We run our own pneumatic bench presses on several lines and repair them ourselves. We need a new air cylinder with an adjustable stroke to drive the press ram, both for new presses and as a spare.

1. Quantity: 300 a year. Price aim: €450 each.
2. Push: at least 5,230 N at the ram with 6.9 bar, after friction, anywhere in the stroke. Supply is 4 to 6.9 bar, with a relief limit of 7.6 bar.
3. Return: at least 1,500 N at 6.9 bar, to strip tools and lift the ram.
4. Stroke: 50 mm, at up to 500 mm/s. Ram and tool weigh 5 kg; the press guides them and keeps them from turning.
5. The setter must be able to choose any stroke from 6 to 50 mm with hand tools. Depth must repeat within 0.1 mm, and fingers must not reach the moving adjuster.
6. Room: 88 mm front to back; 65 mm from the rod axis on the air side and 50 mm on the other; 450 mm above the mounting face. Service space above that is free.
7. Mass: 5 kg at most, for lifting by one person.
8. Mounting: it stands rod down on the press head. Four 5/16-18 UNC screws on a 61.6 mm square stand 15 mm out of the head, around a 30 mm hole. The ram has a 3/8-24 UNF male thread and meets the retracted rod 15 mm below the mounting face.
9. Air: 1/4 inch tube, one extend line and one return line, metered by the press on the extend side. No oil is added.
10. A blocked return line at 7.6 bar must not burst or part the cylinder.
11. Where the rod leaves the cylinder, seal and guide must be renewable without opening the cylinder.
12. Indoor workshop, 5 to 40 °C, with dust and oil mist.

The maker should be a general machinery firm with machining, sheet metal, welding and assembly, and with suppliers for castings, forgings, extrusions, mouldings, heat treatment and plating.

# The design

## What the push really has to be

I allow 5% for seal drag. The end stop also needs a rubber buffer. Rod and tool weigh about 6 kg, so at 500 mm/s they carry ½ × 6 × 0.5² = 0.75 J. Taken up over 2.5 mm with a rising force, that peaks at 2 × 0.75 / 0.0025 = 600 N, which the ram lacks at the end of its stroke. The air must therefore give (5,230 + 600) / 0.95 = 6,137 N at 6.9 bar.

The structure is sized at 7.6 bar, and for the blocked return line.

## Getting 6.1 kN into 88 mm

A toggle gives its force only near one end of travel, and the brief wants it everywhere. That leaves direct pistons, on a 15.875 mm rod. For other bores I keep the same margin around the bore for barrel and tie rods.

| Pistons on one rod | Bore needed | Depth over cover | Height | Verdict |
|---|---|---|---|---|
| 1 | 108 mm | 122 mm | 209 mm | too deep |
| 2 | 77 mm | 92 mm | 303 mm | too deep; the plates alone take 89.6 mm |
| 3 | 63.5 mm | 78.4 mm with label | 397.5 mm | fits |
| 4 | smaller | smaller | 492 mm | too tall |

Three pistons it is. Each has π/4 × (63.5² − 15.875²) = 2,969 mm², so the three push with 6,150 N at 6.9 bar and 6,770 N at 7.6 bar.

Only the lowest piston needs return air. It pulls 2,049 N, less some 310 N of drag and 59 N of weight. The rooms under the other two breathe through sintered vents, which saves two return fittings and their tubes.

Each barrel is 73 mm long: a 16 mm piston, 50 mm of stroke, 1 mm of gap at each end and two 2.5 mm spigots.

## The blocked return line

Three pistons driving against one closed chamber raise it to 3 × 7.6 = 22.8 bar. The barrel wall of 4.75 mm then sees 2.28 × 31.75 / 4.75 = 15 MPa, against a yield of about 170 MPa. Measured to the outer edge of the O-ring groove (70 mm), the parting force is 8.3 kN.

Four 5/16 inch tie rods are drawn to about 6 kN each by 10 N m. At the 6.34 mm thread root that is 190 MPa. After settling and a 15 K drop I estimate that 12 kN remains, which is still to be tested. Lip seals are bought for 35 bar and fittings for 30 bar. The return tube must be heavy-wall nylon, and that line must never carry a throttle.

## Tie rods that also hold the press screws

Flush sleeve nuts in the front plate take the tie rods from inside and the press's screws from outside. Each tie is split at a coupler, whose 12 mm body passes through the lower divider and keeps it from twisting. The thread at the short rod's lower end is 9.75 mm long; run home in the nut, the rod ends 16.75 mm above the mounting face. That leaves 10.75 mm of thread for the press screw behind a 6 mm key socket; a screw standing out 15 mm engages 9 mm. Single 272 mm rods would save eight pieces. I accept that cost for the closer fit in the lower divider: 0.2 mm of play, against 0.36 mm for the bare rods in the upper one.

## A rod built from four lengths

The pistons sit between rod shoulders, each drawn up by a piloted 3/8-24 stud at 24 N m, or about 15 kN. The stud's 8 mm relief sees 15,000 / 50.3 = 298 MPa, which calls for tempered alloy steel. At the stop, up to 6,770 N also pulls on the top stud at each stroke; its fatigue must still be worked out.

Several bushes in line can bind. The front bush therefore has 0.055 mm of play and the divider bushes 0.225 mm. Each piston runs on a PTFE strip. The rear plate has no bush, because the top piston guides the tail rod.

In the front plate, the wiper, retaining ring, bush and seal all come out through the mounting face.

## A stroke stop that repeats

A rubber stop would shift with pressure and wear. A nut on the tail rod therefore squeezes the buffer and then lands on hardened steel. Its M14 × 1 thread moves it 1 mm a turn, so 0.1 mm is 36°. It travels 44 mm between a clip and the rod's shoulder, for strokes of 50 down to 6 mm.

The nut is slit, and an M5 screw closes it on the thread; a lock nut would take up length on the rod. The nut lands on about 120 mm² of anvil, so 6,770 N gives 56 MPa. A sheet steel cover closes off the stop. Its slots let it lift once two screws are slackened.

## Making 300 a year for €450

A €20,000 casting die would add €67 to each cylinder of the first year. I cut everything from bar, tube and sheet, and buy the two costly surfaces ready-made: honed, hard-anodised tube and ground, chromed bar. Steel plates would add about 2.5 kg and break the mass limit.

| Piece | Material | Process and what it asks |
|---|---|---|
| Plates, dividers | aluminium 6061-T6 | milled, the dividers black anodised; square blanks, cut from both faces and the sides |
| Barrels | aluminium 6063-T6 | stock tube, only the ends turned |
| Pistons | aluminium 7075-T6 | turned, open grooves |
| Rods | 42CrMo4 | chromed bar, ends turned; flats milled, or a key socket broached in the tail rod |
| Bushes | sintered bronze | turned |
| Tie rods | C45 | turned, threaded, zinc plated |
| Couplers, sleeve nuts | 11SMnPb30 | turned, zinc plated |
| Stop nut | 42CrMo4 | turned, milled, slit |
| Strike washer | tool steel O1 | turned, hardened, ground |
| Bumper, buffer | NBR | cut from sheet |
| Cover shell, lid | DC01, 1.5 mm | laser cut, folded, welded, powder coated |
| Label | PET film | cut |

Seals, wiper, guide strips, O-rings, clips, vents, screws and push-in fittings are bought.

## Air lines

The extend tube plugs into the first of two swivel tees. Two short links of the same tube, fitted on the press, lead on to the second tee and to an elbow on the rear plate. The return tube goes to an elbow on the front plate. There are no cables. Grease at assembly and oil-filled bushes replace oil in the air.

## Building and repairing it

1. Fit seals and bushes to the plates, and seals and strips to the pistons.
2. Pass the output rod through the front plate, and stand the plate and its nuts on a fixture. Add the first piston, intermediate rod, barrel and the lower divider, then the second piston, rod and barrel.
3. Lower the coupled tie rods and run them home in the front nuts.
4. Add the upper divider, third stage and rear plate. Stroke the rod to line up the stack, then tighten the rear nuts crosswise.
5. Fit the stop and fittings, set the stroke with the air off, and fit the cover. Only then let in air, and test for leaks and push.

The front seal is a bench job once the cylinder is off the press. The other three rod seals need the stack opened.

## Check against the brief

| Need | Verdict |
|---|---|
| 300 a year, €450 | process suits the volume; price not costed, and needs makers' quotes before release |
| Push 5,230 N | missed with the spring asked for below and the present buffer: 5,180 N at best at full buffer squeeze; without the spring, 5,840 N over most of the stroke and 5,240 N at full squeeze, almost no margin; to be tested with the spring and its new buffer |
| Return 1,500 N | about 1,680 N after estimated drag; to be tested |
| Stroke 50 mm | met: 50 mm from nut to anvil, with 1 mm left under the pistons |
| 500 mm/s with 5 kg | to be tested, with the buffer |
| Setting 6 to 50 mm, guarded | met: 44 mm of nut travel; the cover's widest opening is a 6 mm vent |
| Depth within 0.1 mm | to be tested |
| Room | met: 78.4 of 88 mm deep; 56.6 of 65 and 42.6 of 50 mm from the axis; 397.5 of 450 mm high |
| 5 kg | about 4.2 kg estimated; to be weighed |
| Mounting, ram, tube | met: nuts on the 61.6 mm square, 9 mm of screw engaged; female 3/8-24 nose 15 mm below the face; 1/4 inch push-in fittings |
| Blocked return | 12 kN estimated against 8.3 kN; to be tested |
| Front seal and guide | met: both come out through the mounting face |
| No added oil; 5 to 40 °C | to be tested |
| Dust and oil mist | wiper and sintered vents face them; how long the vents stay clear is to be tested, and sets when they are changed |

Trade-offs I accept:
- The sleeve nuts' counterbores leave only 0.7 mm to the plate's edge, and 0.4 mm at their chamfered mouths.
- The wiper's lip stands 1.3 mm below the mounting face, inside the head's 30 mm hole, and needs care on the bench.

One thing I don't accept: without air, only seal drag holds the ram up, and it can drop on a hand. A safe rest is missed. Before release, a spring must be added that bears the 59 N of rod and tool without help from that drag, and holds them up in a trial with the air off; the buffer must be made softer and stand prouder, to give back the push that the spring takes and still take up the 0.75 J. Still to be worked out are the spring's place and its force at full stroke. Under the pistons only 1 mm is left there, too little for any coil; under the cover, the spring must leave the stop nut within the setter's reach. Its force sets the buffer: at 59 N the buffer may peak at 5,842 − 5,230 − 59 = 553 N, and so needs at least 2 × 0.75 / 553 = 0.0027 m, or 2.7 mm, of squeeze; a stronger spring asks for more. The model doesn't have the spring yet, and still has the old buffer.

design.py (build123d, millimetres) builds the pieces and their assembly, and ends with product, the parts list, where each made piece names the folder of its shop programs. Its other words: bodies: what moves as one, the first standing still; joins: how the copies of a body hold; joints: a tree, each at 0 in the pose drawn; after: joints that move first; holds_by: the pair that keeps a setting, or hand, or load; flexible: thin and springy; stops: copies that meet at the end of a range; cables: drawn only; order: each copy with the way it comes from, and how far; show: about six seconds of the product at work; stands: false if it is held, hung or bolted down; mounted: what a wall, door or bench holds; comes_out: pulls right out; bends: pressed aside as the other moves; part_of: the larger machine; yearly: how many are made in a year; spec: the ratings, loads, sizes and flows of such a product; drives: what moves each axis; tools: tool points with their payload.

FILE: design.py
"""Three-stage tie-rod air cylinder of a bench press, with an adjustable stroke stop under a cover. It stands rod down."""

from math import pi, radians, sqrt, tan

from build123d import *


# Stack
stages = 3
plate_w, plate_t = 76.2, 21.5
barrel_d, barrel_len = 73, 73
bore = 63.5
stroke = 50
stage_pitch = plate_t + barrel_len
lead_in = 0.5
edge_break = 0.3
thread_lead = 0.2

# Barrel joints: a spigot centres the barrel, whose end shuts an O-ring groove
spigot_d, spigot_h = bore - 0.1, 2.5
face_ring_id, face_ring_cord = 66, 2
face_groove_od, face_groove_w, face_groove_h = face_ring_id + 2 * face_ring_cord, 2.7, 1.5
barrel_lead, barrel_lead_angle = 1, 30

# Rod: 5/8 inch cylinder rod bar, which comes ground to f7, chromed 25 microns and polished to Ra 0.2
rod_d, rod_proud = 15.875, 15
rod_lead, rod_lead_angle = 1, 30
flats_af, flats_len = 14, 7
rod_thread_d, rod_thread_pitch, rod_tap_drill = 9.525, 1.058, 8.5  # 3/8-24 UNF
nose_thread_len, nose_drill_len = 19, 24

# Rod joints: a piloted stud, at 24 N m with locking compound, draws each piston between two shoulders with 15 kN
pilot_bore, pilot_d, pilot_len = 10, 9.97, 18.5
stud_len, stud_relief_d, stud_relief_r, stud_tip = 34, 8, 1.5, 0.8
stud_relief_len = 2 * sqrt(stud_relief_r ** 2 - (stud_relief_r - (rod_thread_d - stud_relief_d) / 2) ** 2)
socket_pilot_len, socket_thread_len, socket_drill_len = 3.5, 20, 25

# Rod passage, from a plate's pressure side: web, seal, bush, retaining ring. All three come out from the other side, without a press
web_hole_d, web_t = 16.5, 1.5
seal_seat_d, seal_seat_len = 22.2, 3.5  # for a U-cup 5/8 x 7/8 x 1/8
cup_h, cup_heel, cup_lip, cup_spread = 3.2, 1.4, 0.9, 0.3
bush_seat_d, bush_len, bush_play = 24, 10, 0.04
end_bush_bore, divider_bush_bore = 15.93, 16.1
ring_groove_d, ring_groove_w, ring_land = 25.2, 1.3, 1.2  # DIN 472 for a bore of 24
ring_t, ring_wall, ring_gap = 1.2, 2.2, 3
wiper_seat_d, wiper_h, wiper_lip_d, wiper_lip_h, wiper_lead = 25.4, 4.8, 17.6, 3, 0.8  # for a cased wiper 5/8 x 1 x 3/16
bush_floor = web_t + seal_seat_len  # from the spigot's face, like the next two
ring_floor = bush_floor + bush_len
wiper_floor = ring_floor + ring_groove_w + ring_land

# Piston
piston_d, piston_h, end_gap = 63, 16, 1
cup_groove_d, cup_groove_w, piston_land = 57.15, 3.6, 1.3  # for U-cups 2 1/4 x 2 1/2 x 1/8
strip_t, strip_w, strip_gap, strip_play = 1.55, 3.9, 2, 0.15
strip_groove_d, strip_groove_w = bore - 2 * strip_t - strip_play, 4  # ISO 10766
centre_ring_cord, centre_groove_d, centre_groove_w = 1.5, 12.4, 2

# Ports: G 1/8 to ISO 16030, sealed on the face by the fitting's own ring; each meets a hole along the axis
port_d, port_pitch = 9.728, 0.907
port_thread_len, port_drill_d, port_drill_len = 9, 8.8, 17
air_hole_d, air_hole_x = 6, 24
air_groove_w, air_groove_h = 7, 1  # lets the return air under a piston that has landed on the front plate

# Tie rods: 5/16-18 UNC, each drawn to 6 kN by 10 N m at its rear sleeve nut. Settled and 15 K colder, the four keep 12 kN at least; a blocked port B parts the stack with 8.3
tie_square = 61.6
tie_d, tie_pitch, tie_tap_drill, tie_tip = 7.94, 1.411, 6.6, 1
tie_thread_h, tie_root_w = 0.8, 0.3
tie_hole_d = 8.3
dog_d, dog_len = 6, 4.5  # each rod's dog point lands on the floor of its hole in the coupler
coupler_d, coupler_len = 12, 48
coupler_line_w, coupler_line_h, coupler_line_from_top = 0.6, 0.3, 3
coupler_hole_d, coupler_grip, coupler_af, coupler_flat_len = 12.2, 14, 10, 10
coupler_depth, coupler_thread_len = coupler_grip + dog_len, coupler_grip + 1.6 * tie_pitch
short_bare_thread, long_bare_thread = 6.5, 8
sleeve_d, sleeve_len = 11, 26.5
sleeve_head_d, sleeve_head_h, sleeve_seat_d = 13, 6, 13.2  # the seat leaves a wall to the plate's edge
sleeve_hole_d = 11.2
key_af, key_len, key_pilot_d, key_pilot_len, key_lead = 8, 4.5, 8.2, 6, 0.6
short_tie_len, long_tie_len, long_nut_thread = 83, 178, 13

# Stroke stop: M14 x 1, one millimetre a turn, for any stroke from 6 to 50
shortest_stroke = 6
stop_thread_d, stop_pitch = 14, 1
tail_relief_d, tail_relief_len, tail_key_len, tail_key_pilot_len = 12.4, 2, 6, 7.5
clip_groove_d, clip_groove_w, clip_d, clip_t, clip_mouth, tail_end_len = 12, 1.35, 23, 1.3, 10.5, 3  # DIN 6799, size 12
stop_nut_d, stop_nut_h, stop_skirt_d, stop_skirt_h, stop_slit_w = 34, 14, 16.5, 4, 1.5
stop_relief_d, stop_hinge_t = 10, 4  # opposite the slit
stop_relief_y = (stop_nut_d - stop_relief_d) / 2 - stop_hinge_t
clamp_d, clamp_pitch, clamp_len, clamp_hole_d, clamp_seat_d = 5, 0.8, 16, 5.5, 10
clamp_x, clamp_y = 4.5, -12
washer_seat_d, washer_seat_h, washer_press = 34, 4, 0.05
washer_hole_d, anvil_d, anvil_root_r = 17, 23, 0.5  # the washer clears the rod, and guides nothing
buffer_od, buffer_id, buffer_t, buffer_proud = 34, 24, 10, 2.5  # 60 Shore A: takes the 0.75 J of rod and tool with 0.6 kN, before the nut lands on steel
bumper_od, bumper_id, bumper_t = 37, 27, 3  # 90 Shore A
bumper_groove_od, bumper_groove_h = 39.5, bumper_t - end_gap  # with room to bulge

# Cover
cover_w, cover_h, cover_t = 78.2, 92.5, 1.5
cover_bend_r, cover_seam = 1, 0.3
cover_fold, cover_shell_h, cover_back_w = cover_bend_r + cover_t, cover_h - cover_t, cover_w - 2 * (cover_t + cover_seam)
boss_h, boss_diagonal, boss_play = 9, 70, 0.2
boss_seat = cover_w / 2 - cover_t - boss_play
screw_d, screw_pitch, screw_len, screw_z, screw_slot_w = 4, 0.7, 8, 5, 4.5
screw_tap_drill, screw_thread_len, screw_drill_len = 3.3, 8.5, 11
cover_vent_d, cover_vent_y = 6, 23
label_w, label_h, label_r, label_t = 69, 56.5, 1, 0.2

# Push-in swivel fittings for 1/4 inch tube
fitting_thread_len, fitting_collar_h, fitting_hex_af, fitting_hex_h = 6, 0.5, 13, 4
fitting_standoff, fitting_body_d, fitting_bore = 12.5, 10.5, 4.6
leg_len, leg_d, leg_start, leg_seam, leg_end = 18, 12, 7, 12, 16
release_d, release_h, release_neck_d = 10.5, 1.2, 8.5
tube_d, tube_depth = 6.35, 12
front_elbow_turn, lower_tee_turn, upper_tee_turn, rear_elbow_turn = 138, -45, 37, -45  # from straight down toward the back
breather_bore, screen_t, screen_hole_d, screen_ring_r = 6.5, 0.8, 1.6, 2.2

# Heights, rod retracted
face_z = rod_proud
plate_z = [face_z + k * stage_pitch for k in range(stages + 1)]
piston_z = [z - spigot_h - end_gap - piston_h for z in plate_z[1:]]
output_rod_len = piston_z[0] - face_z + rod_proud
link_rod_len = stage_pitch - piston_h
top_z = plate_z[-1] + plate_t
tail_z = piston_z[-1] + piston_h
tail_len = end_gap + bush_floor + stroke + rod_lead  # at full stroke its chrome still fills the rear seal
stop_setting = stroke - shortest_stroke
clip_height = tail_len + stop_setting + stop_nut_h - stop_skirt_h  # on the tail rod
tail_top = clip_height + tail_end_len
stop_nut_z = tail_z + clip_height - stop_nut_h
washer_z = top_z + boss_h - washer_seat_h
washer_h = stop_nut_z - stroke - washer_z
washer_t = washer_h + buffer_proud - buffer_t
coupler_z = plate_z[1] + (plate_t - coupler_len) / 2
short_nut_thread = face_z + sleeve_len - (coupler_z + coupler_depth - short_tie_len)  # the front sleeve nut is run home on it
corners = [(x * tie_square / 2, y * tie_square / 2) for x, y in ((-1, -1), (1, -1), (1, 1), (-1, 1))]

STANDING = (Align.CENTER, Align.CENTER, Align.MIN)
HANGING = (Align.CENTER, Align.CENTER, Align.MAX)


def half_section(*points, plane=Plane.XZ):
    """A closed outline of (radius, height) points, to be revolved about the plane's upright axis."""
    with BuildSketch(plane) as sketch:
        with BuildLine():
            Polyline(*points, close=True)
        make_face()
    return sketch.sketch


def drill_point(d, angle=140):
    return d / 2 / tan(radians(angle / 2))


def bore_section(face, way, *steps, lead=lead_in, point=0):
    """A stepped hole that enters the face at that height and runs along way; steps are (diameter, depth), and its mouth has a lead-in."""
    outline, last = [(0, 0), (steps[0][0] / 2 + lead, 0)], lead
    for d, depth in steps:
        outline += [(d / 2, last), (d / 2, depth)]
        last = depth
    outline.append((0, last + point))
    return half_section(*((r, face + way * depth) for r, depth in outline))


def ring_section(outer_d, inner_d, z0, z1, outer_lead=0, inner_lead=0):
    """A ring from z0 to z1, chamfered at both ends."""
    def wall(r, lead):
        return [(r + lead, z0), (r, z0 + abs(lead)), (r, z1 - abs(lead)), (r + lead, z1)] if lead else [(r, z0), (r, z1)]
    return half_section(*wall(outer_d / 2, -outer_lead), *reversed(wall(inner_d / 2, inner_lead)))


def cutter(section):
    """The solid of a hole, to be placed and taken away."""
    with BuildPart() as hole:
        revolve(section, Axis.Z)
    return hole.part


def barrel_seat(face, way):
    """Spigot and O-ring groove on a plate's face; way points into the barrel."""
    r, top = spigot_d / 2, face + way * spigot_h
    revolve(half_section((0, face), (r, face), (r, top - way * edge_break), (r - edge_break, top), (0, top)), Axis.Z)
    revolve(ring_section(face_groove_od, face_groove_od - 2 * face_groove_w, *sorted((face, face - way * face_groove_h))), Axis.Z, mode=Mode.SUBTRACT)


def rod_passage(face, way, length):
    """From a spigot's face: the hole through the web, and the seats of seal, bush and retaining ring, which are open toward the far side."""
    revolve(bore_section(face, way, (web_hole_d, length), lead=edge_break), Axis.Z, mode=Mode.SUBTRACT)
    revolve(bore_section(face + way * bush_floor, -way, (seal_seat_d, seal_seat_len), lead=edge_break), Axis.Z, mode=Mode.SUBTRACT)
    revolve(bore_section(face + way * length, -way, (bush_seat_d, length - bush_floor), lead=edge_break), Axis.Z, mode=Mode.SUBTRACT)
    revolve(ring_section(ring_groove_d, web_hole_d, *sorted((face + way * ring_floor, face + way * (ring_floor + ring_groove_w)))), Axis.Z, mode=Mode.SUBTRACT)


def air_port(side, face):
    """A pipe thread in the +x or -x side, and the hole that joins it to the spigot's face at that height."""
    with Locations(Plane((side * plate_w / 2, 0, plate_t / 2), z_dir=(side, 0, 0))):
        add(cutter(bore_section(0, -1, (port_d, port_thread_len), (port_drill_d, port_drill_len), lead=edge_break, point=drill_point(port_drill_d))), mode=Mode.SUBTRACT)
    with Locations((side * air_hole_x, 0)):
        add(cutter(bore_section(face, 1 if face < 0 else -1, (air_hole_d, spigot_h + plate_t / 2), lead=edge_break, point=drill_point(air_hole_d))), mode=Mode.SUBTRACT)


def sleeve_seats(face, way):
    """Four counterbored holes from a plate's outer face; the sleeve nuts lie flush, so that a mounting screw clamps its nut solidly to the press."""
    with Locations(*corners):
        add(cutter(bore_section(face, way, (sleeve_seat_d, sleeve_head_h), (sleeve_hole_d, plate_t), lead=edge_break)), mode=Mode.SUBTRACT)


def spanner_flats(end, way):
    """Two flats from a rod's end; they run out in a ramp that a seal's lip can climb."""
    flat, out = flats_af / 2, rod_d / 2 + 1
    ramp = (out - flat) / tan(radians(rod_lead_angle))
    for side in (-1, 1):
        outline = ((flat, -1), (out, -1), (out, flats_len + ramp), (flat, flats_len))
        extrude(half_section(*((side * x, end + way * z) for x, z in outline)), amount=rod_d, both=True, mode=Mode.SUBTRACT)


def key_socket(face, way, length, pilot_length):
    """A broached hexagon, with room for the chips below it."""
    revolve(bore_section(face, way, (key_pilot_d, pilot_length), lead=key_lead, point=drill_point(key_pilot_d)), Axis.Z, mode=Mode.SUBTRACT)
    with BuildSketch(Plane.XY.offset(face)) as socket:
        RegularPolygon(key_af / 2, 6, major_radius=False)
    extrude(socket.sketch, amount=way * length, mode=Mode.SUBTRACT)


def rod_socket(top):
    """Pilot bore and thread for the stud of the rod above."""
    revolve(bore_section(top, -1, (pilot_bore, socket_pilot_len), (rod_thread_d, socket_thread_len), (rod_tap_drill, socket_drill_len), lead=edge_break, point=drill_point(rod_tap_drill)), Axis.Z, mode=Mode.SUBTRACT)


def rod_stud():
    """Pilot, full-radius relief and thread below the shoulder at z = 0."""
    pilot, thread, relief_end = pilot_d / 2, rod_thread_d / 2, -pilot_len - stud_relief_len
    with BuildSketch(Plane.XZ) as section:
        with BuildLine():
            Polyline((thread, relief_end), (thread, stud_tip - stud_len), (thread - stud_tip, -stud_len), (0, -stud_len), (0, 0), (pilot, 0), (pilot, thread_lead - pilot_len), (thread, -pilot_len))
            ThreePointArc((thread, -pilot_len), (stud_relief_d / 2, -pilot_len - stud_relief_len / 2), (thread, relief_end))
        make_face()
    revolve(section.sketch, Axis.Z)


def rod_body(length):
    """The chromed length, with a lead-in for the seal lips at each end."""
    r, end = rod_d / 2, rod_d / 2 - rod_lead * tan(radians(rod_lead_angle))
    revolve(half_section((0, 0), (end, 0), (r, rod_lead), (r, length - rod_lead), (end, length), (0, length)), Axis.Z)


def make_front_plate():
    """Mounting plate, with the return port. Wiper, ring, bush and seal are renewed from the mounting face, without opening the cylinder."""
    with BuildPart() as plate:
        Box(plate_w, plate_w, plate_t, align=STANDING)
        barrel_seat(plate_t, 1)
        rod_passage(plate_t + spigot_h, -1, wiper_floor)
        revolve(bore_section(0, 1, (wiper_seat_d, plate_t + spigot_h - wiper_floor), lead=wiper_lead), Axis.Z, mode=Mode.SUBTRACT)
        air_port(1, plate_t + spigot_h)
        revolve(ring_section(2 * air_hole_x + air_groove_w, 2 * air_hole_x - air_groove_w, plate_t + spigot_h - air_groove_h, plate_t + spigot_h), Axis.Z, mode=Mode.SUBTRACT)
        sleeve_seats(0, 1)
    return plate.part


def divider(hole_d):
    """Its port feeds the chamber below; the chamber above breathes through the opposite side."""
    with BuildPart() as plate:
        Box(plate_w, plate_w, plate_t, align=STANDING)
        barrel_seat(0, -1)
        barrel_seat(plate_t, 1)
        rod_passage(-spigot_h, 1, plate_t + 2 * spigot_h)
        air_port(1, -spigot_h)
        air_port(-1, plate_t + spigot_h)
        with Locations(*corners):
            add(cutter(bore_section(0, 1, (hole_d, plate_t), lead=edge_break)), mode=Mode.SUBTRACT)
            add(cutter(bore_section(plate_t, -1, (hole_d, plate_t / 2), lead=edge_break)), mode=Mode.SUBTRACT)
    return plate.part


def make_lower_divider():
    return divider(coupler_hole_d)


def make_upper_divider():
    return divider(tie_hole_d)


def boss_outline():
    """Clockwise from the back flat. The cover is screwed to the right and left flats; the corners clear the sleeve nuts."""
    a, b = boss_seat, boss_diagonal / sqrt(2) - boss_seat
    return [(-b, a), (b, a), (a, b), (a, -b), (b, -a), (-b, -a), (-a, -b), (-a, b)]


def make_rear_plate():
    """Top plate, with the extend port; its boss centres the cover and bears the strike washer.
    The rod seal is folded into a groove at the mouth, low enough for the tail rod's long thread; the top piston guides that rod."""
    with BuildPart() as plate:
        Box(plate_w, plate_w, plate_t, align=STANDING)
        with BuildSketch(Plane.XY.offset(plate_t)):
            Polygon(*reversed(boss_outline()), align=None)
        extrude(amount=boss_h)
        chamfer(plate.edges().group_by(Axis.Z)[-1], lead_in)
        barrel_seat(0, -1)
        revolve(bore_section(-spigot_h, 1, (web_hole_d, spigot_h + plate_t + boss_h), lead=edge_break), Axis.Z, mode=Mode.SUBTRACT)
        revolve(ring_section(seal_seat_d, rod_d, web_t - spigot_h, bush_floor - spigot_h), Axis.Z, mode=Mode.SUBTRACT)
        revolve(ring_section(bumper_groove_od, bumper_id, -spigot_h, -spigot_h + bumper_groove_h), Axis.Z, mode=Mode.SUBTRACT)
        revolve(bore_section(plate_t + boss_h, -1, (washer_seat_d, washer_seat_h)), Axis.Z, mode=Mode.SUBTRACT)
        air_port(1, -spigot_h)
        sleeve_seats(plate_t, -1)
        with Locations(*(Plane((side * boss_seat, 0, plate_t + screw_z), z_dir=(side, 0, 0)) for side in (1, -1))):
            add(cutter(bore_section(0, -1, (screw_d, screw_thread_len), (screw_tap_drill, screw_drill_len), lead=thread_lead, point=drill_point(screw_tap_drill))), mode=Mode.SUBTRACT)
    return plate.part


def make_barrel():
    """Cut from cylinder tube, whose bore comes honed to H9 and Ra 0.3, and hard anodised to size."""
    inner, outer = bore / 2, barrel_d / 2
    mouth = inner + barrel_lead * tan(radians(barrel_lead_angle))
    with BuildPart() as barrel:
        revolve(half_section((mouth, 0), (outer - edge_break, 0), (outer, edge_break), (outer, barrel_len - edge_break), (outer - edge_break, barrel_len),
                             (mouth, barrel_len), (inner, barrel_len - barrel_lead), (inner, barrel_lead)), Axis.Z)
    return barrel.part


def make_piston():
    with BuildPart() as piston:
        revolve(ring_section(piston_d, pilot_bore, 0, piston_h, edge_break, edge_break), Axis.Z)
        for z in (piston_land, piston_h - piston_land - cup_groove_w):
            revolve(ring_section(bore, cup_groove_d, z, z + cup_groove_w), Axis.Z, mode=Mode.SUBTRACT)
        revolve(ring_section(bore, strip_groove_d, (piston_h - strip_groove_w) / 2, (piston_h + strip_groove_w) / 2), Axis.Z, mode=Mode.SUBTRACT)
        with Locations((0, 0, piston_h / 2)):
            Cylinder(centre_groove_d / 2, centre_groove_w, mode=Mode.SUBTRACT)
    return piston.part


def make_output_rod():
    """The press's ram screws into its nose: female 3/8-24 UNF."""
    with BuildPart() as rod:
        rod_body(output_rod_len)
        revolve(bore_section(0, 1, (rod_thread_d, nose_thread_len), (rod_tap_drill, nose_drill_len), point=drill_point(rod_tap_drill)), Axis.Z, mode=Mode.SUBTRACT)
        rod_socket(output_rod_len)
        spanner_flats(0, 1)
    return rod.part


def make_intermediate_rod():
    """Its flats stay above the divider's seal through the whole stroke."""
    with BuildPart() as rod:
        rod_body(link_rod_len)
        rod_stud()
        rod_socket(link_rod_len)
        spanner_flats(link_rod_len, -1)
    return rod.part


def make_tail_rod():
    """Carries the stop nut between its shoulder and a clip. A key in its end tightens its stud."""
    start = tail_len + tail_relief_len
    thread, relief = stop_thread_d / 2, tail_relief_d / 2
    with BuildPart() as rod:
        rod_body(tail_len)
        rod_stud()
        revolve(half_section((0, tail_len), (relief, tail_len), (relief, start), (thread, start), (thread, tail_top - stud_tip), (thread - stud_tip, tail_top), (0, tail_top)), Axis.Z)
        revolve(ring_section(rod_d, clip_groove_d, clip_height, clip_height + clip_groove_w), Axis.Z, mode=Mode.SUBTRACT)
        key_socket(tail_top, -1, tail_key_len, tail_key_pilot_len)
    return rod.part


def bush(bore_d):
    """Oil-filled sintered bronze. It slides into its seat, and backs the rod seal."""
    with BuildPart() as sleeve:
        revolve(ring_section(bush_seat_d - bush_play, bore_d, 0, bush_len, edge_break, thread_lead), Axis.Z)
    return sleeve.part


def make_end_bush():
    return bush(end_bush_bore)


def make_divider_bush():
    """More play than the end bush, so that the bores in line don't bind."""
    return bush(divider_bush_bore)


def tie_rod(length, bare_thread):
    """Threaded at both ends; z = 0 is the dog point, in the coupler. Its thread is drawn as cut where it stands bare beside the coupler."""
    r, dog, root, flank = tie_d / 2, dog_d / 2, tie_d / 2 - tie_thread_h, tan(radians(30))
    end, mouth = coupler_depth + bare_thread, tie_root_w / 2 + (tie_thread_h + 0.05) * flank
    section = half_section((root, -tie_root_w / 2), (r + 0.05, -mouth), (r + 0.05, mouth), (root, tie_root_w / 2))
    with BuildPart() as groove:
        sweep(section, Helix(tie_pitch, tie_pitch, r), is_frenet=True)
    with BuildPart() as rod:
        revolve(half_section((0, 0), (dog - edge_break, 0), (dog, edge_break), (dog, dog_len), (r, dog_len + r - dog), (r, length - tie_tip), (r - tie_tip, length), (0, length)), Axis.Z)
        for turn in range(1, int(bare_thread / tie_pitch) + 2):
            with Locations((0, 0, end - turn * tie_pitch)):
                add(groove.part, mode=Mode.SUBTRACT)
    return rod.part


def make_short_tie_rod():
    """The length of its outer thread sets it in the front sleeve nut, and leaves the other half of that nut's thread for the mounting screw."""
    return tie_rod(short_tie_len, short_bare_thread)


def make_long_tie_rod():
    return tie_rod(long_tie_len, long_bare_thread)


def make_coupler():
    """Joins a short and a long tie rod, and clocks the lower divider. Its flats hold it while the rods are driven home; a turned line marks its upper end."""
    line_z = coupler_len - coupler_line_from_top
    with BuildPart() as coupler:
        Cylinder(coupler_d / 2, coupler_len, align=STANDING)
        chamfer(coupler.edges().filter_by(GeomType.CIRCLE), lead_in)
        revolve(ring_section(coupler_d + 1, coupler_d - 2 * coupler_line_h, line_z - coupler_line_w / 2, line_z + coupler_line_w / 2), Axis.Z, mode=Mode.SUBTRACT)
        for face, way in ((0, 1), (coupler_len, -1)):
            revolve(bore_section(face, way, (tie_d, coupler_thread_len), (tie_tap_drill, coupler_depth), lead=thread_lead), Axis.Z, mode=Mode.SUBTRACT)
        with Locations(*((side * (coupler_af + coupler_d) / 2, 0, coupler_len / 2) for side in (-1, 1))):
            Box(coupler_d, coupler_d, coupler_flat_len, mode=Mode.SUBTRACT)
    return coupler.part


def make_sleeve_nut():
    """Threaded through: at the front plate its outer end takes a 5/16-18 UNC mounting screw."""
    head, shank = sleeve_head_d / 2, sleeve_d / 2
    with BuildPart() as nut:
        revolve(half_section((0, 0), (head - edge_break, 0), (head, edge_break), (head, sleeve_head_h), (shank, sleeve_head_h),
                             (shank, sleeve_len - lead_in), (shank - lead_in, sleeve_len), (0, sleeve_len)), Axis.Z)
        revolve(bore_section(sleeve_len, -1, (tie_d, sleeve_len), lead=thread_lead), Axis.Z, mode=Mode.SUBTRACT)
        key_socket(0, 1, key_len, key_pilot_len)
    return nut.part


def make_stop_nut():
    """Knurled for the fingers, and slit: a screw across the slit draws it shut on the flanks of the thread. Its skirt passes over the tail rod's shoulder.
    A round relief opposite the slit leaves a hinge, about which the halves close over the thread's play."""
    with BuildPart() as nut:
        Cylinder(stop_nut_d / 2, stop_nut_h, align=STANDING)
        chamfer(nut.edges().filter_by(GeomType.CIRCLE), lead_in)
        revolve(bore_section(0, 1, (stop_skirt_d, stop_skirt_h)), Axis.Z, mode=Mode.SUBTRACT)
        revolve(bore_section(stop_nut_h, -1, (stop_thread_d, stop_nut_h), lead=edge_break), Axis.Z, mode=Mode.SUBTRACT)
        for d, x in ((clamp_d, -stop_nut_d / 2), (clamp_hole_d, 0), (clamp_seat_d, clamp_x)):
            with BuildSketch(Plane.YZ.offset(x)):
                with Locations((clamp_y, stop_nut_h / 2)):
                    Circle(d / 2)
            extrude(amount=stop_nut_d, mode=Mode.SUBTRACT)
        with Locations((0, stop_relief_y)):
            Cylinder(stop_relief_d / 2, stop_nut_h, align=STANDING, mode=Mode.SUBTRACT)
        with Locations((0, -stop_nut_d / 2)):
            Box(stop_slit_w, stop_nut_d, stop_nut_h, align=STANDING, mode=Mode.SUBTRACT)
    return nut.part


def make_strike_washer():
    """The buffer lies round its raised anvil, on which the stop nut lands."""
    outer, anvil, hole = (washer_seat_d + washer_press) / 2, anvil_d / 2, washer_hole_d / 2
    with BuildPart() as washer:
        with BuildSketch(Plane.XZ) as section:
            with BuildLine():
                Polyline((hole, edge_break), (hole + edge_break, 0), (outer - lead_in, 0), (outer, lead_in), (outer, washer_t - edge_break), (outer - edge_break, washer_t), (anvil, washer_t),
                         (anvil, washer_h - edge_break), (anvil - edge_break, washer_h), (hole + edge_break, washer_h), (hole, washer_h - edge_break), close=True)
            make_face()
            fillet(section.vertices().sort_by_distance((anvil, washer_t))[0], anvil_root_r)
        revolve(axis=Axis.Z)
    return washer.part


def flat_ring(outer_d, inner_d, thickness):
    with BuildPart() as ring:
        with BuildSketch():
            Circle(outer_d / 2)
            Circle(inner_d / 2, mode=Mode.SUBTRACT)
        extrude(amount=thickness)
    return ring.part


def make_bumper():
    """Ends the return stroke."""
    return flat_ring(bumper_od, bumper_id, bumper_t)


def make_buffer():
    """Brakes the working stroke, wherever the stop is set."""
    return flat_ring(buffer_od, buffer_id, buffer_t)


def make_cover_shell():
    """Front and sides, folded from one strip; it stands on the ledge round the rear plate's boss. Its slots let it lift off with the screws only slackened."""
    with BuildPart() as shell:
        with BuildSketch():
            RectangleRounded(cover_w, cover_w, cover_fold)
            with Locations((0, cover_w / 4)):
                Rectangle(cover_w, cover_w / 2)
            with Locations((0, cover_w / 2)):
                RectangleRounded(cover_w - 2 * cover_t, 2 * (cover_w - cover_t), cover_bend_r, mode=Mode.SUBTRACT)
        extrude(amount=cover_shell_h)
        with BuildSketch(Plane.YZ):
            SlotCenterToCenter(2 * screw_z, screw_slot_w, rotation=90)
        extrude(amount=cover_w, both=True, mode=Mode.SUBTRACT)
        with BuildSketch(Plane.YZ):
            with Locations((cover_vent_y, screw_z)):
                Circle(cover_vent_d / 2)
        extrude(amount=cover_w, mode=Mode.SUBTRACT)
    return shell.part


def make_cover_lid():
    """The top lies on the shell; the back, folded down from it, stands between the shell's sides."""
    half = cover_w / 2
    with BuildPart() as lid:
        with BuildSketch(Plane.XY.offset(cover_shell_h)) as top:
            with Locations((0, -cover_fold / 2)):
                Rectangle(cover_w, cover_w - cover_fold)
            fillet(top.vertices().group_by(Axis.Y)[0], cover_fold)
        extrude(amount=cover_t)
        with BuildSketch(Plane.YZ):
            with Locations((half - cover_fold, cover_h - cover_fold)):
                Circle(cover_fold)
                Circle(cover_bend_r, mode=Mode.SUBTRACT)
                Rectangle(cover_fold, cover_fold, align=Align.MIN, mode=Mode.INTERSECT)
            with Locations((half - cover_t, 0)):
                Rectangle(cover_t, cover_h - cover_fold, align=Align.MIN)
        extrude(amount=cover_back_w / 2, both=True)
    return lid.part


def make_label():
    """Self-adhesive film for the setting instructions."""
    with BuildPart() as label:
        with BuildSketch():
            RectangleRounded(label_w, label_h, label_r)
        extrude(amount=label_t)
    return label.part


# Bought parts


def u_cup(inner_d, outer_d):
    """Heel on z = 0, lips toward the pressure, drawn at their free spread."""
    a, b = inner_d / 2, outer_d / 2
    middle = (a + b) / 2
    with BuildPart() as cup:
        revolve(half_section((a + 0.1, 0), (b - 0.1, 0), (b + cup_spread, cup_h - 0.5), (b + cup_spread - 0.3, cup_h), (b + cup_spread - cup_lip, cup_h), (middle + 0.3, cup_heel),
                             (middle - 0.3, cup_heel), (a - cup_spread + cup_lip, cup_h), (a - cup_spread + 0.3, cup_h), (a - cup_spread, cup_h - 0.5)), Axis.Z)
    return cup.part


def make_piston_seal():
    return u_cup(cup_groove_d, bore)


def make_rod_seal():
    return u_cup(rod_d, seal_seat_d)


def make_wiper():
    r, seat, lip = rod_d / 2, wiper_seat_d / 2 + 0.1, wiper_lip_d / 2
    with BuildPart() as wiper:
        revolve(half_section((r + 0.3, 0), (seat - lead_in, 0), (seat, lead_in), (seat, wiper_h), (lip + 0.2, wiper_h), (lip - 0.2, wiper_h + wiper_lip_h),
                             (r - 0.15, wiper_h + wiper_lip_h), (r + 0.3, wiper_h)), Axis.Z)
    return wiper.part


def make_wear_strip():
    with BuildPart() as strip:
        revolve(ring_section(strip_groove_d + 2 * strip_t, strip_groove_d, -strip_w / 2, strip_w / 2), Axis.Z)
        with Locations((0, bore / 2)):
            Box(strip_gap, 4 * strip_t, 2 * strip_w, mode=Mode.SUBTRACT)
    return strip.part


def make_retaining_ring():
    """Without lugs, so that it winds out past the rod."""
    with BuildPart() as ring:
        with BuildSketch():
            Circle(ring_groove_d / 2)
            Circle(ring_groove_d / 2 - ring_wall, mode=Mode.SUBTRACT)
            with Locations((0, ring_groove_d / 2)):
                Rectangle(ring_gap, ring_groove_d, mode=Mode.SUBTRACT)
        extrude(amount=ring_t)
    return ring.part


def make_stop_clip():
    """DIN 6799: open toward -x."""
    with BuildPart() as clip:
        with BuildSketch():
            Circle(clip_d / 2)
            Circle(clip_groove_d / 2, mode=Mode.SUBTRACT)
            with Locations((-clip_d / 2, 0)):
                Rectangle(clip_d, clip_mouth, mode=Mode.SUBTRACT)
        extrude(amount=clip_t)
    return clip.part


def o_ring(inner_d, cord):
    with BuildPart() as ring:
        Torus((inner_d + cord) / 2, cord / 2)
    return ring.part


def make_barrel_o_ring():
    return o_ring(face_ring_id, face_ring_cord)


def make_piston_o_ring():
    return o_ring(pilot_bore - 0.5, centre_ring_cord)


def hexagon(af, z, height):
    """A hexagon with both ends chamfered to its flats."""
    corner, drop = af / sqrt(3), (af / sqrt(3) - af / 2) * tan(radians(30))
    with BuildPart() as nut:
        with BuildSketch(Plane.XY.offset(z)):
            RegularPolygon(af / 2, 6, major_radius=False)
        extrude(amount=height)
        revolve(half_section((0, z), (af / 2 - 0.1, z), (corner + 0.1, z + drop), (corner + 0.1, z + height - drop), (af / 2 - 0.1, z + height), (0, z + height)), Axis.Z, mode=Mode.INTERSECT)
    return nut.part


def pipe_stem():
    """A G 1/8 stem below z = 0; above it the collar that holds its sealing ring, and its hexagon."""
    r, collar = port_d / 2, fitting_hex_af / 2 - thread_lead
    revolve(half_section((0, fitting_collar_h), (collar, fitting_collar_h), (collar, 0), (r, 0), (r, lead_in - fitting_thread_len), (r - lead_in, -fitting_thread_len), (0, -fitting_thread_len)), Axis.Z)
    add(hexagon(fitting_hex_af, fitting_collar_h, fitting_hex_h))


def fitting(both_ways):
    """A swivel body on a pipe stem, with a push-in socket toward +x, or toward both ends."""
    body, leg, neck, release, way, tube = (d / 2 for d in (fitting_body_d, leg_d, release_neck_d, release_d, fitting_bore, tube_d))
    outside = [(body, leg_start), (leg - 0.3, leg_start), (leg, leg_start + 0.3), (leg, leg_seam - 0.3), (leg - 0.4, leg_seam), (leg - 0.2, leg_seam + 0.3),
               (leg - 0.2, leg_end), (neck, leg_end), (neck, leg_len - release_h), (release, leg_len - release_h), (release, leg_len), (0, leg_len)]
    inside = [(way, leg_len - tube_depth), (tube, leg_len - tube_depth), (tube, leg_len - lead_in), (tube + lead_in, leg_len), (0, leg_len)]
    if both_ways:
        outside, inside = ([(r, -x) for r, x in reversed(half)] + half for half in (outside, inside))
    else:
        outside = [(0, 0), (body, 0), *outside]
        inside = [(0, -way), (way, -way), *inside]
    run, plane = Axis((0, 0, fitting_standoff), (1, 0, 0)), Plane((0, 0, fitting_standoff), x_dir=(0, 0, 1), z_dir=(0, 1, 0))
    with BuildPart() as part:
        pipe_stem()
        Cylinder(body - 0.5, fitting_standoff, align=STANDING)
        revolve(half_section(*outside, plane=plane), run)
        if not both_ways:
            with Locations((0, 0, fitting_standoff)):
                Sphere(body + 0.1)
        revolve(half_section(*inside, plane=plane), run, mode=Mode.SUBTRACT)
        with Locations((0, 0, -fitting_thread_len)):
            Cylinder(way - 0.1, fitting_thread_len + fitting_standoff, align=STANDING, mode=Mode.SUBTRACT)
    return part.part


def make_tee():
    return fitting(both_ways=True)


def make_elbow():
    return fitting(both_ways=False)


def make_breather():
    top = fitting_collar_h + fitting_hex_h
    with BuildPart() as breather:
        pipe_stem()
        with Locations((0, 0, top - screen_t)):
            Cylinder(breather_bore / 2, top + fitting_thread_len, align=HANGING, mode=Mode.SUBTRACT)
        with BuildSketch(Plane.XY.offset(top)):
            Circle(screen_hole_d / 2)
            with PolarLocations(screen_ring_r, 6):
                Circle(screen_hole_d / 2)
        extrude(amount=-screen_t, mode=Mode.SUBTRACT)  # the pores of its sintered disc
    return breather.part


def make_clamp_screw():
    """ISO 4762 M5."""
    head_d, head_h, key, key_depth = 8.5, 5, 4, 2.75
    r, head = clamp_d / 2, head_d / 2
    with BuildPart() as screw:
        revolve(half_section((0, -clamp_len), (r - lead_in, -clamp_len), (r, lead_in - clamp_len), (r, 0), (head, 0), (head, head_h - lead_in), (head - lead_in, head_h), (0, head_h)), Axis.Z)
        with BuildSketch(Plane.XY.offset(head_h)):
            RegularPolygon(key / 2, 6, major_radius=False)
        extrude(amount=-key_depth, mode=Mode.SUBTRACT)
    return screw.part


def make_cover_screw():
    """ISO 7380 M4."""
    head_d, head_h, crown_d, key, key_depth = 7.6, 2.2, 3.1, 2.5, 1.3
    with BuildPart() as screw:
        with BuildSketch(Plane.XZ):
            with BuildLine():
                Polyline((crown_d / 2, head_h), (0, head_h), (0, -screw_len), (screw_d / 2 - 0.45, -screw_len), (screw_d / 2, 0.45 - screw_len), (screw_d / 2, 0), (head_d / 2, 0), (head_d / 2, 0.3))
                RadiusArc((head_d / 2, 0.3), (crown_d / 2, head_h), -4.4)
            make_face()
        revolve(axis=Axis.Z)
        with BuildSketch(Plane.XY.offset(head_h)):
            RegularPolygon(key / 2, 6, major_radius=False)
        extrude(amount=-key_depth, mode=Mode.SUBTRACT)
    return screw.part


def up(z, x=0, y=0):
    return Location((x, y, z))


def down(z, x=0, y=0):
    return Location((x, y, z), (180, 0, 0))


def at_port(plate, turn=0, side=1):
    return Location((side * plate_w / 2, 0, plate_z[plate] + plate_t / 2), (0, side * 90, 0)) * Rotation(0, 0, turn)

if __name__ == "__main__":
    barrel, piston, intermediate_rod = make_barrel(), make_piston(), make_intermediate_rod()
    divider_bush, rod_seal, retaining_ring = make_divider_bush(), make_rod_seal(), make_retaining_ring()
    piston_seal, wear_strip, piston_o_ring, barrel_o_ring = make_piston_seal(), make_wear_strip(), make_piston_o_ring(), make_barrel_o_ring()
    short_tie_rod, long_tie_rod, coupler, sleeve_nut = make_short_tie_rod(), make_long_tie_rod(), make_coupler(), make_sleeve_nut()
    tee, elbow, breather, cover_screw = make_tee(), make_elbow(), make_breather(), make_cover_screw()
    front_face = face_z + plate_t + spigot_h
    ring_sunk = face_groove_h - face_ring_cord / 2
    assembly = Compound(children=[
        up(plate_z[0]) * make_front_plate(),  # Front plate-1
        up(plate_z[1]) * make_lower_divider(),  # Lower divider-1
        up(plate_z[2]) * make_upper_divider(),  # Upper divider-1
        up(plate_z[3]) * make_rear_plate(),  # Rear plate-1
        *[up(z + plate_t) * barrel for z in plate_z[:-1]],  # Barrel
        *[up(z) * barrel_o_ring for low in plate_z[:-1] for z in (low + plate_t - ring_sunk, low + stage_pitch + ring_sunk)],  # Barrel O-ring
        up(front_face - bush_floor) * rod_seal,  # Rod seal-1
        *[down(z - spigot_h + bush_floor) * rod_seal for z in plate_z[1:]],  # Rod seal
        down(front_face - bush_floor) * make_end_bush(),  # End bush-1
        *[up(z - spigot_h + bush_floor) * divider_bush for z in plate_z[1:-1]],  # Divider bush
        down(front_face - ring_floor) * retaining_ring,  # Retaining ring-1
        *[up(z - spigot_h + ring_floor) * retaining_ring for z in plate_z[1:-1]],  # Retaining ring
        down(front_face - wiper_floor) * make_wiper(),  # Wiper-1
        up(plate_z[3] - spigot_h - end_gap) * make_bumper(),  # Bumper-1
        up(washer_z) * make_strike_washer(),  # Strike washer-1
        up(washer_z + washer_t) * make_buffer(),  # Buffer-1
        up(face_z - rod_proud) * make_output_rod(),  # Output rod-1
        *[up(z) * piston for z in piston_z],  # Piston
        *[place * piston_seal for z in piston_z for place in (down(z + piston_land + cup_groove_w), up(z + piston_h - piston_land - cup_groove_w))],  # Piston seal
        *[up(z + piston_h / 2) * wear_strip for z in piston_z],  # Wear strip
        *[up(z + piston_h / 2) * piston_o_ring for z in piston_z],  # Piston O-ring
        *[up(z + piston_h) * intermediate_rod for z in piston_z[:-1]],  # Intermediate rod
        up(tail_z) * make_tail_rod(),  # Tail rod-1
        up(stop_nut_z) * make_stop_nut(),  # Stop nut-1
        Location((clamp_x, clamp_y, stop_nut_z + stop_nut_h / 2), (0, 90, 0)) * make_clamp_screw(),  # Clamp screw-1
        up(tail_z + clip_height) * make_stop_clip(),  # Stop clip-1
        *[up(coupler_z, x, y) * coupler for x, y in corners],  # Coupler
        *[down(coupler_z + coupler_depth, x, y) * short_tie_rod for x, y in corners],  # Short tie rod
        *[up(coupler_z + coupler_len - coupler_depth, x, y) * long_tie_rod for x, y in corners],  # Long tie rod
        *[up(face_z, x, y) * sleeve_nut for x, y in corners],  # Sleeve nut
        *[down(top_z, x, y) * sleeve_nut for x, y in corners],  # Sleeve nut
        at_port(0, front_elbow_turn) * elbow,  # Elbow-1
        at_port(1, lower_tee_turn) * tee,  # Tee-1
        at_port(2, upper_tee_turn) * tee,  # Tee-2
        at_port(3, rear_elbow_turn) * elbow,  # Elbow-2
        *[at_port(plate, side=-1) * breather for plate in (1, 2)],  # Breather
        up(top_z) * make_cover_shell(),  # Cover shell-1
        up(top_z) * make_cover_lid(),  # Cover lid-1
        Location((0, -cover_w / 2, top_z + cover_h / 2), (90, 0, 0)) * make_label(),  # Label-1
        Location((cover_w / 2, 0, top_z + screw_z), (0, 90, 0)) * cover_screw,  # Cover screw-1
        Location((-cover_w / 2, 0, top_z + screw_z), (0, -90, 0)) * cover_screw,  # Cover screw-2
    ])


def copies(name, *numbers):
    return [f"{name}-{n}" for n in numbers]


def thread(male, d, pitch, z0, z1):
    return {"male": male, "d": d, "pitch": pitch, "from": [0, 0, z0], "to": [0, 0, z1]}


def made(name, material, finish, *threads):
    return {name: {"folder": name.lower().replace(" ", "_"), "material": material, "finish": finish, **({"threads": list(threads)} if threads else {})}}


def put(names, way, travel):
    return {"put": names if isinstance(names, list) else [names], "from": way, "travel": travel}


ABOVE, BELOW, RIGHT, LEFT, FRONT = [0, 0, 1], [0, 0, -1], [1, 0, 0], [-1, 0, 0], [0, -1, 0]


def piston_group(n):
    return {"group": f"piston {n}", "steps": [
        {"put": [f"Piston-{n}"]}, put(f"Piston O-ring-{n}", ABOVE, 20), put(f"Wear strip-{n}", ABOVE, 20),
        put(f"Piston seal-{2 * n - 1}", BELOW, 20), put(f"Piston seal-{2 * n}", ABOVE, 20)]}


def divider_group(name, n):
    return {"group": name.lower(), "steps": [
        {"put": [f"{name}-1"]}, put(f"Rod seal-{n + 1}", ABOVE, 30), put(f"Divider bush-{n}", ABOVE, 30), put(f"Retaining ring-{n + 1}", ABOVE, 20),
        put(f"Barrel O-ring-{2 * n}", BELOW, 10), put(f"Barrel O-ring-{2 * n + 1}", ABOVE, 10), put(f"Breather-{n}", LEFT, 15)]}


def tie_group(n):
    return {"group": f"tie {n}", "steps": [{"put": [f"Coupler-{n}"]}, put(f"Short tie rod-{n}", BELOW, 25), put(f"Long tie rod-{n}", ABOVE, 25)]}


def air_way(plate, side, chamber_z, at_stroke, bar):
    """From the stem of a fitting or breather, through its plate, into a chamber."""
    return {"of": "air", "bar": bar, "in": [side * (plate_w / 2 + 2), 0, plate_z[plate] + plate_t / 2], "out": [side * air_hole_x, 0, chamber_z], "open": {"stroke": at_stroke}, "bore": 4}


working_bar, full_bar, rated_bar = 5.5, 6.9, 7.6
blocked_bar = round(stages * rated_bar, 1)  # under piston 1, should three pistons drive against a blocked port B
piston_area = pi / 4 * (bore ** 2 - rod_d ** 2)
push = {bar: round(stages * piston_area * bar / 10, -1) for bar in (working_bar, full_bar, rated_bar)}
stop_turn, shown_setting = 360 * stop_setting / stop_pitch, 25
unlock_turn, unscrew_turn = 180, 360 * clamp_len / clamp_pitch
stud_thread = thread(True, rod_thread_d, rod_thread_pitch, -stud_len, -pilot_len - stud_relief_len)
pipe_thread = thread(True, port_d, port_pitch, 0, -fitting_thread_len)
aluminium, rod_steel, tie_steel, turned_steel = "aluminium 6061-T6", "alloy steel 42CrMo4", "steel C45", "free-cutting steel 11SMnPb30"

product = {
    "name": "Three-stage air cylinder for a bench press",
    "yearly": 300,
    "part_of": "pneumatic bench press",
    "pieces": {
        **made("Front plate", aluminium, "aluminium"),
        **made("Lower divider", aluminium, "black anodised"),
        **made("Upper divider", aluminium, "black anodised"),
        **made("Rear plate", aluminium, "aluminium"),
        **made("Barrel", "aluminium 6063-T6", "aluminium"),
        **made("Piston", "aluminium 7075-T6", "aluminium"),
        **made("Output rod", rod_steel, "chrome", thread(False, rod_thread_d, rod_thread_pitch, output_rod_len - socket_pilot_len, output_rod_len - socket_thread_len)),
        **made("Intermediate rod", rod_steel, "chrome", stud_thread, thread(False, rod_thread_d, rod_thread_pitch, link_rod_len - socket_pilot_len, link_rod_len - socket_thread_len)),
        **made("Tail rod", rod_steel, "chrome", stud_thread, thread(True, stop_thread_d, stop_pitch, tail_len + tail_relief_len, tail_top)),
        **made("End bush", "sintered bronze", "bronze"),
        **made("Divider bush", "sintered bronze", "bronze"),
        **made("Short tie rod", tie_steel, "zinc steel", thread(True, tie_d, tie_pitch, dog_len, coupler_depth + short_bare_thread), thread(True, tie_d, tie_pitch, short_tie_len, short_tie_len - short_nut_thread)),
        **made("Long tie rod", tie_steel, "zinc steel", thread(True, tie_d, tie_pitch, dog_len, coupler_depth + long_bare_thread), thread(True, tie_d, tie_pitch, long_tie_len, long_tie_len - long_nut_thread)),
        **made("Coupler", turned_steel, "zinc steel", thread(False, tie_d, tie_pitch, 0, coupler_thread_len), thread(False, tie_d, tie_pitch, coupler_len, coupler_len - coupler_thread_len)),
        **made("Sleeve nut", turned_steel, "zinc steel", thread(False, tie_d, tie_pitch, sleeve_len, key_pilot_len)),
        **made("Stop nut", "alloy steel 42CrMo4", "blackened steel", thread(False, stop_thread_d, stop_pitch, stop_nut_h, stop_skirt_h)),
        **made("Strike washer", "tool steel O1", "blackened steel"),
        **made("Bumper", "rubber NBR", "black rubber"),
        **made("Buffer", "rubber NBR", "black rubber"),
        **made("Cover shell", "steel DC01", "#bcc2c4 paint"),
        **made("Cover lid", "steel DC01", "#bcc2c4 paint"),
        **made("Label", "PET", "#262324 plastic"),
        "Piston seal": {"bought": "U-cup lip seal 2 1/4 x 2 1/2 x 1/8, NBR, 35 bar", "material": "rubber NBR", "finish": "black rubber", "grams": 2},
        "Rod seal": {"bought": "U-cup lip seal 5/8 x 7/8 x 1/8, NBR, 35 bar", "material": "rubber NBR", "finish": "black rubber", "grams": 0.6},
        "Wiper": {"bought": "cased rod wiper 5/8 x 1 x 3/16, polyurethane", "material": "TPU", "finish": "#d8d8d4 plastic", "grams": 5},
        "Wear strip": {"bought": "guide strip 3.9 x 1.55, bronze-filled PTFE, cut to length", "material": "PTFE", "finish": "#6b5a48 plastic", "grams": 2.5, "flexible": True},
        "Retaining ring": {"bought": "spiral retaining ring 24 x 1.2 for a DIN 472 groove", "material": "spring steel", "finish": "blackened steel", "grams": 1.4, "flexible": True},
        "Stop clip": {"bought": "DIN6799 12", "finish": "blackened steel"},
        "Barrel O-ring": {"bought": "ORING 66x2", "material": "rubber NBR"},
        "Piston O-ring": {"bought": "ORING 9.5x1.5", "material": "rubber NBR"},
        "Tee": {"bought": "all-brass push-in swivel branch tee, 1/4 tube x G 1/8 with sealing ring, 30 bar", "material": "brass", "finish": "nickel", "grams": 26, "threads": [pipe_thread]},
        "Elbow": {"bought": "all-brass push-in swivel elbow, 1/4 tube x G 1/8 with sealing ring, 30 bar", "material": "brass", "finish": "nickel", "grams": 19, "threads": [pipe_thread]},
        "Breather": {"bought": "breather vent G 1/8 with sintered bronze disc", "material": "brass", "finish": "brass", "grams": 6, "threads": [pipe_thread]},
        "Clamp screw": {"bought": "ISO4762 M5x16", "finish": "blackened steel"},
        "Cover screw": {"bought": "ISO7380 M4x8", "finish": "zinc steel"},
    },
    "bodies": {
        "frame": ["Front plate-1"],
        "rod": ["Output rod-1", "Tail rod-1", "Stop clip-1", *copies("Intermediate rod", 1, 2), *copies("Piston", 1, 2, 3), *copies("Piston seal", *range(1, 7)),
                *copies("Wear strip", 1, 2, 3), *copies("Piston O-ring", 1, 2, 3)],
        "stop nut": ["Stop nut-1"],
        "clamp screw": ["Clamp screw-1"],
    },
    "joins": [
        ["Wiper-1", "Front plate-1", "press"], ["Strike washer-1", "Rear plate-1", "press"],
        ["Bumper-1", "Rear plate-1", "glue"], ["Buffer-1", "Strike washer-1", "glue"], ["Label-1", "Cover shell-1", "glue"],
        ["Cover lid-1", "Cover shell-1", "weld"],  # TIG along the seams, dressed flush before the powder coat
    ],
    "joints": [
        # The round rod can also spin, until the press's ram is screwed to it
        {"name": "stroke", "type": "slide", "on": "frame", "moves": "rod", "at": [0, 0, face_z], "axis": BELOW, "range": [0, stroke]},
        {"name": "stop", "type": "screw", "on": "rod", "moves": "stop nut", "at": [0, 0, stop_nut_z], "axis": BELOW, "pitch": stop_pitch, "range": [0, stop_turn],
         "after": {"unlock": unlock_turn}, "holds_by": ["Stop nut-1", "Tail rod-1"]},
        # Tightened to 8 N m
        {"name": "unlock", "type": "screw", "on": "stop nut", "moves": "clamp screw", "at": [clamp_x, clamp_y, stop_nut_z + stop_nut_h / 2], "axis": RIGHT, "pitch": clamp_pitch,
         "range": [0, unscrew_turn], "comes_out": True},
    ],
    "stops": [
        {"joint": "stroke", "at": 0, "between": ["Piston-3", "Bumper-1"]},
        {"joint": "stroke", "at": stroke, "between": ["Stop nut-1", "Strike washer-1"]},
        {"joint": "stop", "at": 0, "between": ["Stop nut-1", "Stop clip-1"]},
        {"joint": "stop", "at": stop_turn, "between": ["Stop nut-1", "Tail rod-1"]},
        {"joint": "unlock", "at": 0, "between": ["Clamp screw-1", "Stop nut-1"]},
    ],
    "bends": [["Buffer-1", "Stop nut-1"]],
    "drives": [{"joint": "stroke", "by": ["Barrel-1", "Piston-1"], "rated": push[working_bar], "peak": push[full_bar], "speed": 500, "brake": False}],
    "tools": [{"on": "Output rod-1", "at": [0, 0, face_z - rod_proud], "payload_kg": 5}],
    # Supply: shop air of 4 to 6.9 bar, filtered to 40 microns, from the press's two-hand control and four-way valve; 4.8 litres of free air a cycle. Nothing is electric.
    # Extend, port A: the press's 1/4 inch tube goes to Tee-1 (stage 1), on to Tee-2 (stage 2), and ends in Elbow-2 (stage 3).
    # Return, port B: its second tube goes to Elbow-1, under piston 1. Breather-1 and Breather-2 vent the rooms under pistons 2 and 3.
    # Letting go of either button vents A and feeds B. Without air only the drag of its seals holds the rod up.
    # All four tubes, the two links between the fittings too, are plugged in on the press. Its one-way throttle meters the air into A, and B vents freely:
    # so no tube sees more than the supply, and the rod reaches its stop with little air behind it. B takes no throttle; blocked, it sees three times the supply,
    # which barrel, seals, tie rods and elbow bear, and for which its tube is heavy-wall nylon of 34 bar.
    # The air needs no oil: bores, rods and seals are greased for life when they are put together, and the bushes hold their own oil.
    "cables": [],
    "order": [
        {"put": ["Front plate-1"]}, put("Rod seal-1", BELOW, 30), put("End bush-1", BELOW, 30), put("Retaining ring-1", BELOW, 15), put("Wiper-1", BELOW, 15), put("Barrel O-ring-1", ABOVE, 10),
        put("Output rod-1", BELOW, 95),
        put(copies("Sleeve nut", 1, 2, 3, 4), BELOW, 30),  # from here on the plate stands on a fixture, which holds these nuts ready for the tie rods
        piston_group(1), put("@piston 1", ABOVE, 20), put("Intermediate rod-1", ABOVE, 45), put("Barrel-1", ABOVE, 160),
        divider_group("Lower divider", 1), put("@lower divider", ABOVE, 90),
        piston_group(2), put("@piston 2", ABOVE, 20), put("Intermediate rod-2", ABOVE, 45), put("Barrel-2", ABOVE, 160),
        *(tie_group(n) for n in range(1, 5)), *(put(f"@tie {n}", ABOVE, 110) for n in range(1, 5)),
        divider_group("Upper divider", 2), put("@upper divider", ABOVE, 110),
        piston_group(3), put("@piston 3", ABOVE, 20), put("Tail rod-1", ABOVE, 45), put("Barrel-3", ABOVE, 190),
        {"group": "rear plate", "steps": [{"put": ["Rear plate-1"]}, put("Rod seal-4", BELOW, 10), put("Bumper-1", BELOW, 10),
                                          put("Barrel O-ring-6", BELOW, 10), put("Strike washer-1", ABOVE, 15), put("Buffer-1", ABOVE, 15)]},
        put("@rear plate", ABOVE, 120), put(copies("Sleeve nut", 5, 6, 7, 8), ABOVE, 40),
        put("Stop nut-1", ABOVE, 25), put("Clamp screw-1", RIGHT, 30), put("Stop clip-1", RIGHT, 25),
        put([*copies("Elbow", 1, 2), *copies("Tee", 1, 2)], RIGHT, 15),
        {"group": "cover", "steps": [{"put": ["Cover shell-1"]}, put("Cover lid-1", ABOVE, 95), put("Label-1", FRONT, 10)]},
        put("@cover", ABOVE, 95), put("Cover screw-1", RIGHT, 15), put("Cover screw-2", LEFT, 15),
    ],
    "show": [
        *(2 * [{"move": {"stroke": stroke}, "seconds": 0.8}, {"move": {"stroke": stroke}, "seconds": 0.3}, {"move": {"stroke": 0}, "seconds": 0.6}]),
        {"move": {"unlock": unlock_turn}, "seconds": 0.3}, {"move": {"stop": 360 * shown_setting / stop_pitch}, "seconds": 0.8}, {"move": {"unlock": 0}, "seconds": 0.3},
        {"move": {"stroke": stroke - shown_setting}, "seconds": 0.7}, {"move": {"stroke": stroke - shown_setting}, "seconds": 0.3}, {"move": {"stroke": 0}, "seconds": 0.5},
    ],
    "stands": False,
    "mounted": ["Front plate-1", *copies("Sleeve nut", 1, 2, 3, 4)],
    "spec": {
        "grams": 3800,
        "mates": [["Output rod-1", "3/8-24"], ["Sleeve nut-1", "5/16-18"], ["Front plate-1", "G1/8"], ["Rear plate-1", "G1/8"]],
        "work": [{"drive": "stroke", "by": "fluid", "out": "stroke", "travel": stroke, "newtons": round(0.85 * push[full_bar], -1), "rated": push[full_bar]}],
        "loads": [{"in": "Barrel-1", "bar": blocked_bar}, {"in": "Barrel-2", "bar": rated_bar}, {"in": "Barrel-3", "bar": rated_bar},
                  {"joint": "stroke", "newtons": push[rated_bar]}],
        "flows": [air_way(0, 1, piston_z[0] - stroke / 2, 0, blocked_bar),
                  *(air_way(n, 1, piston_z[n - 1], stroke, rated_bar) for n in (1, 2, 3)),
                  *(air_way(n, -1, piston_z[n] - stroke / 2, 0, 0) for n in (1, 2))],
    },
}
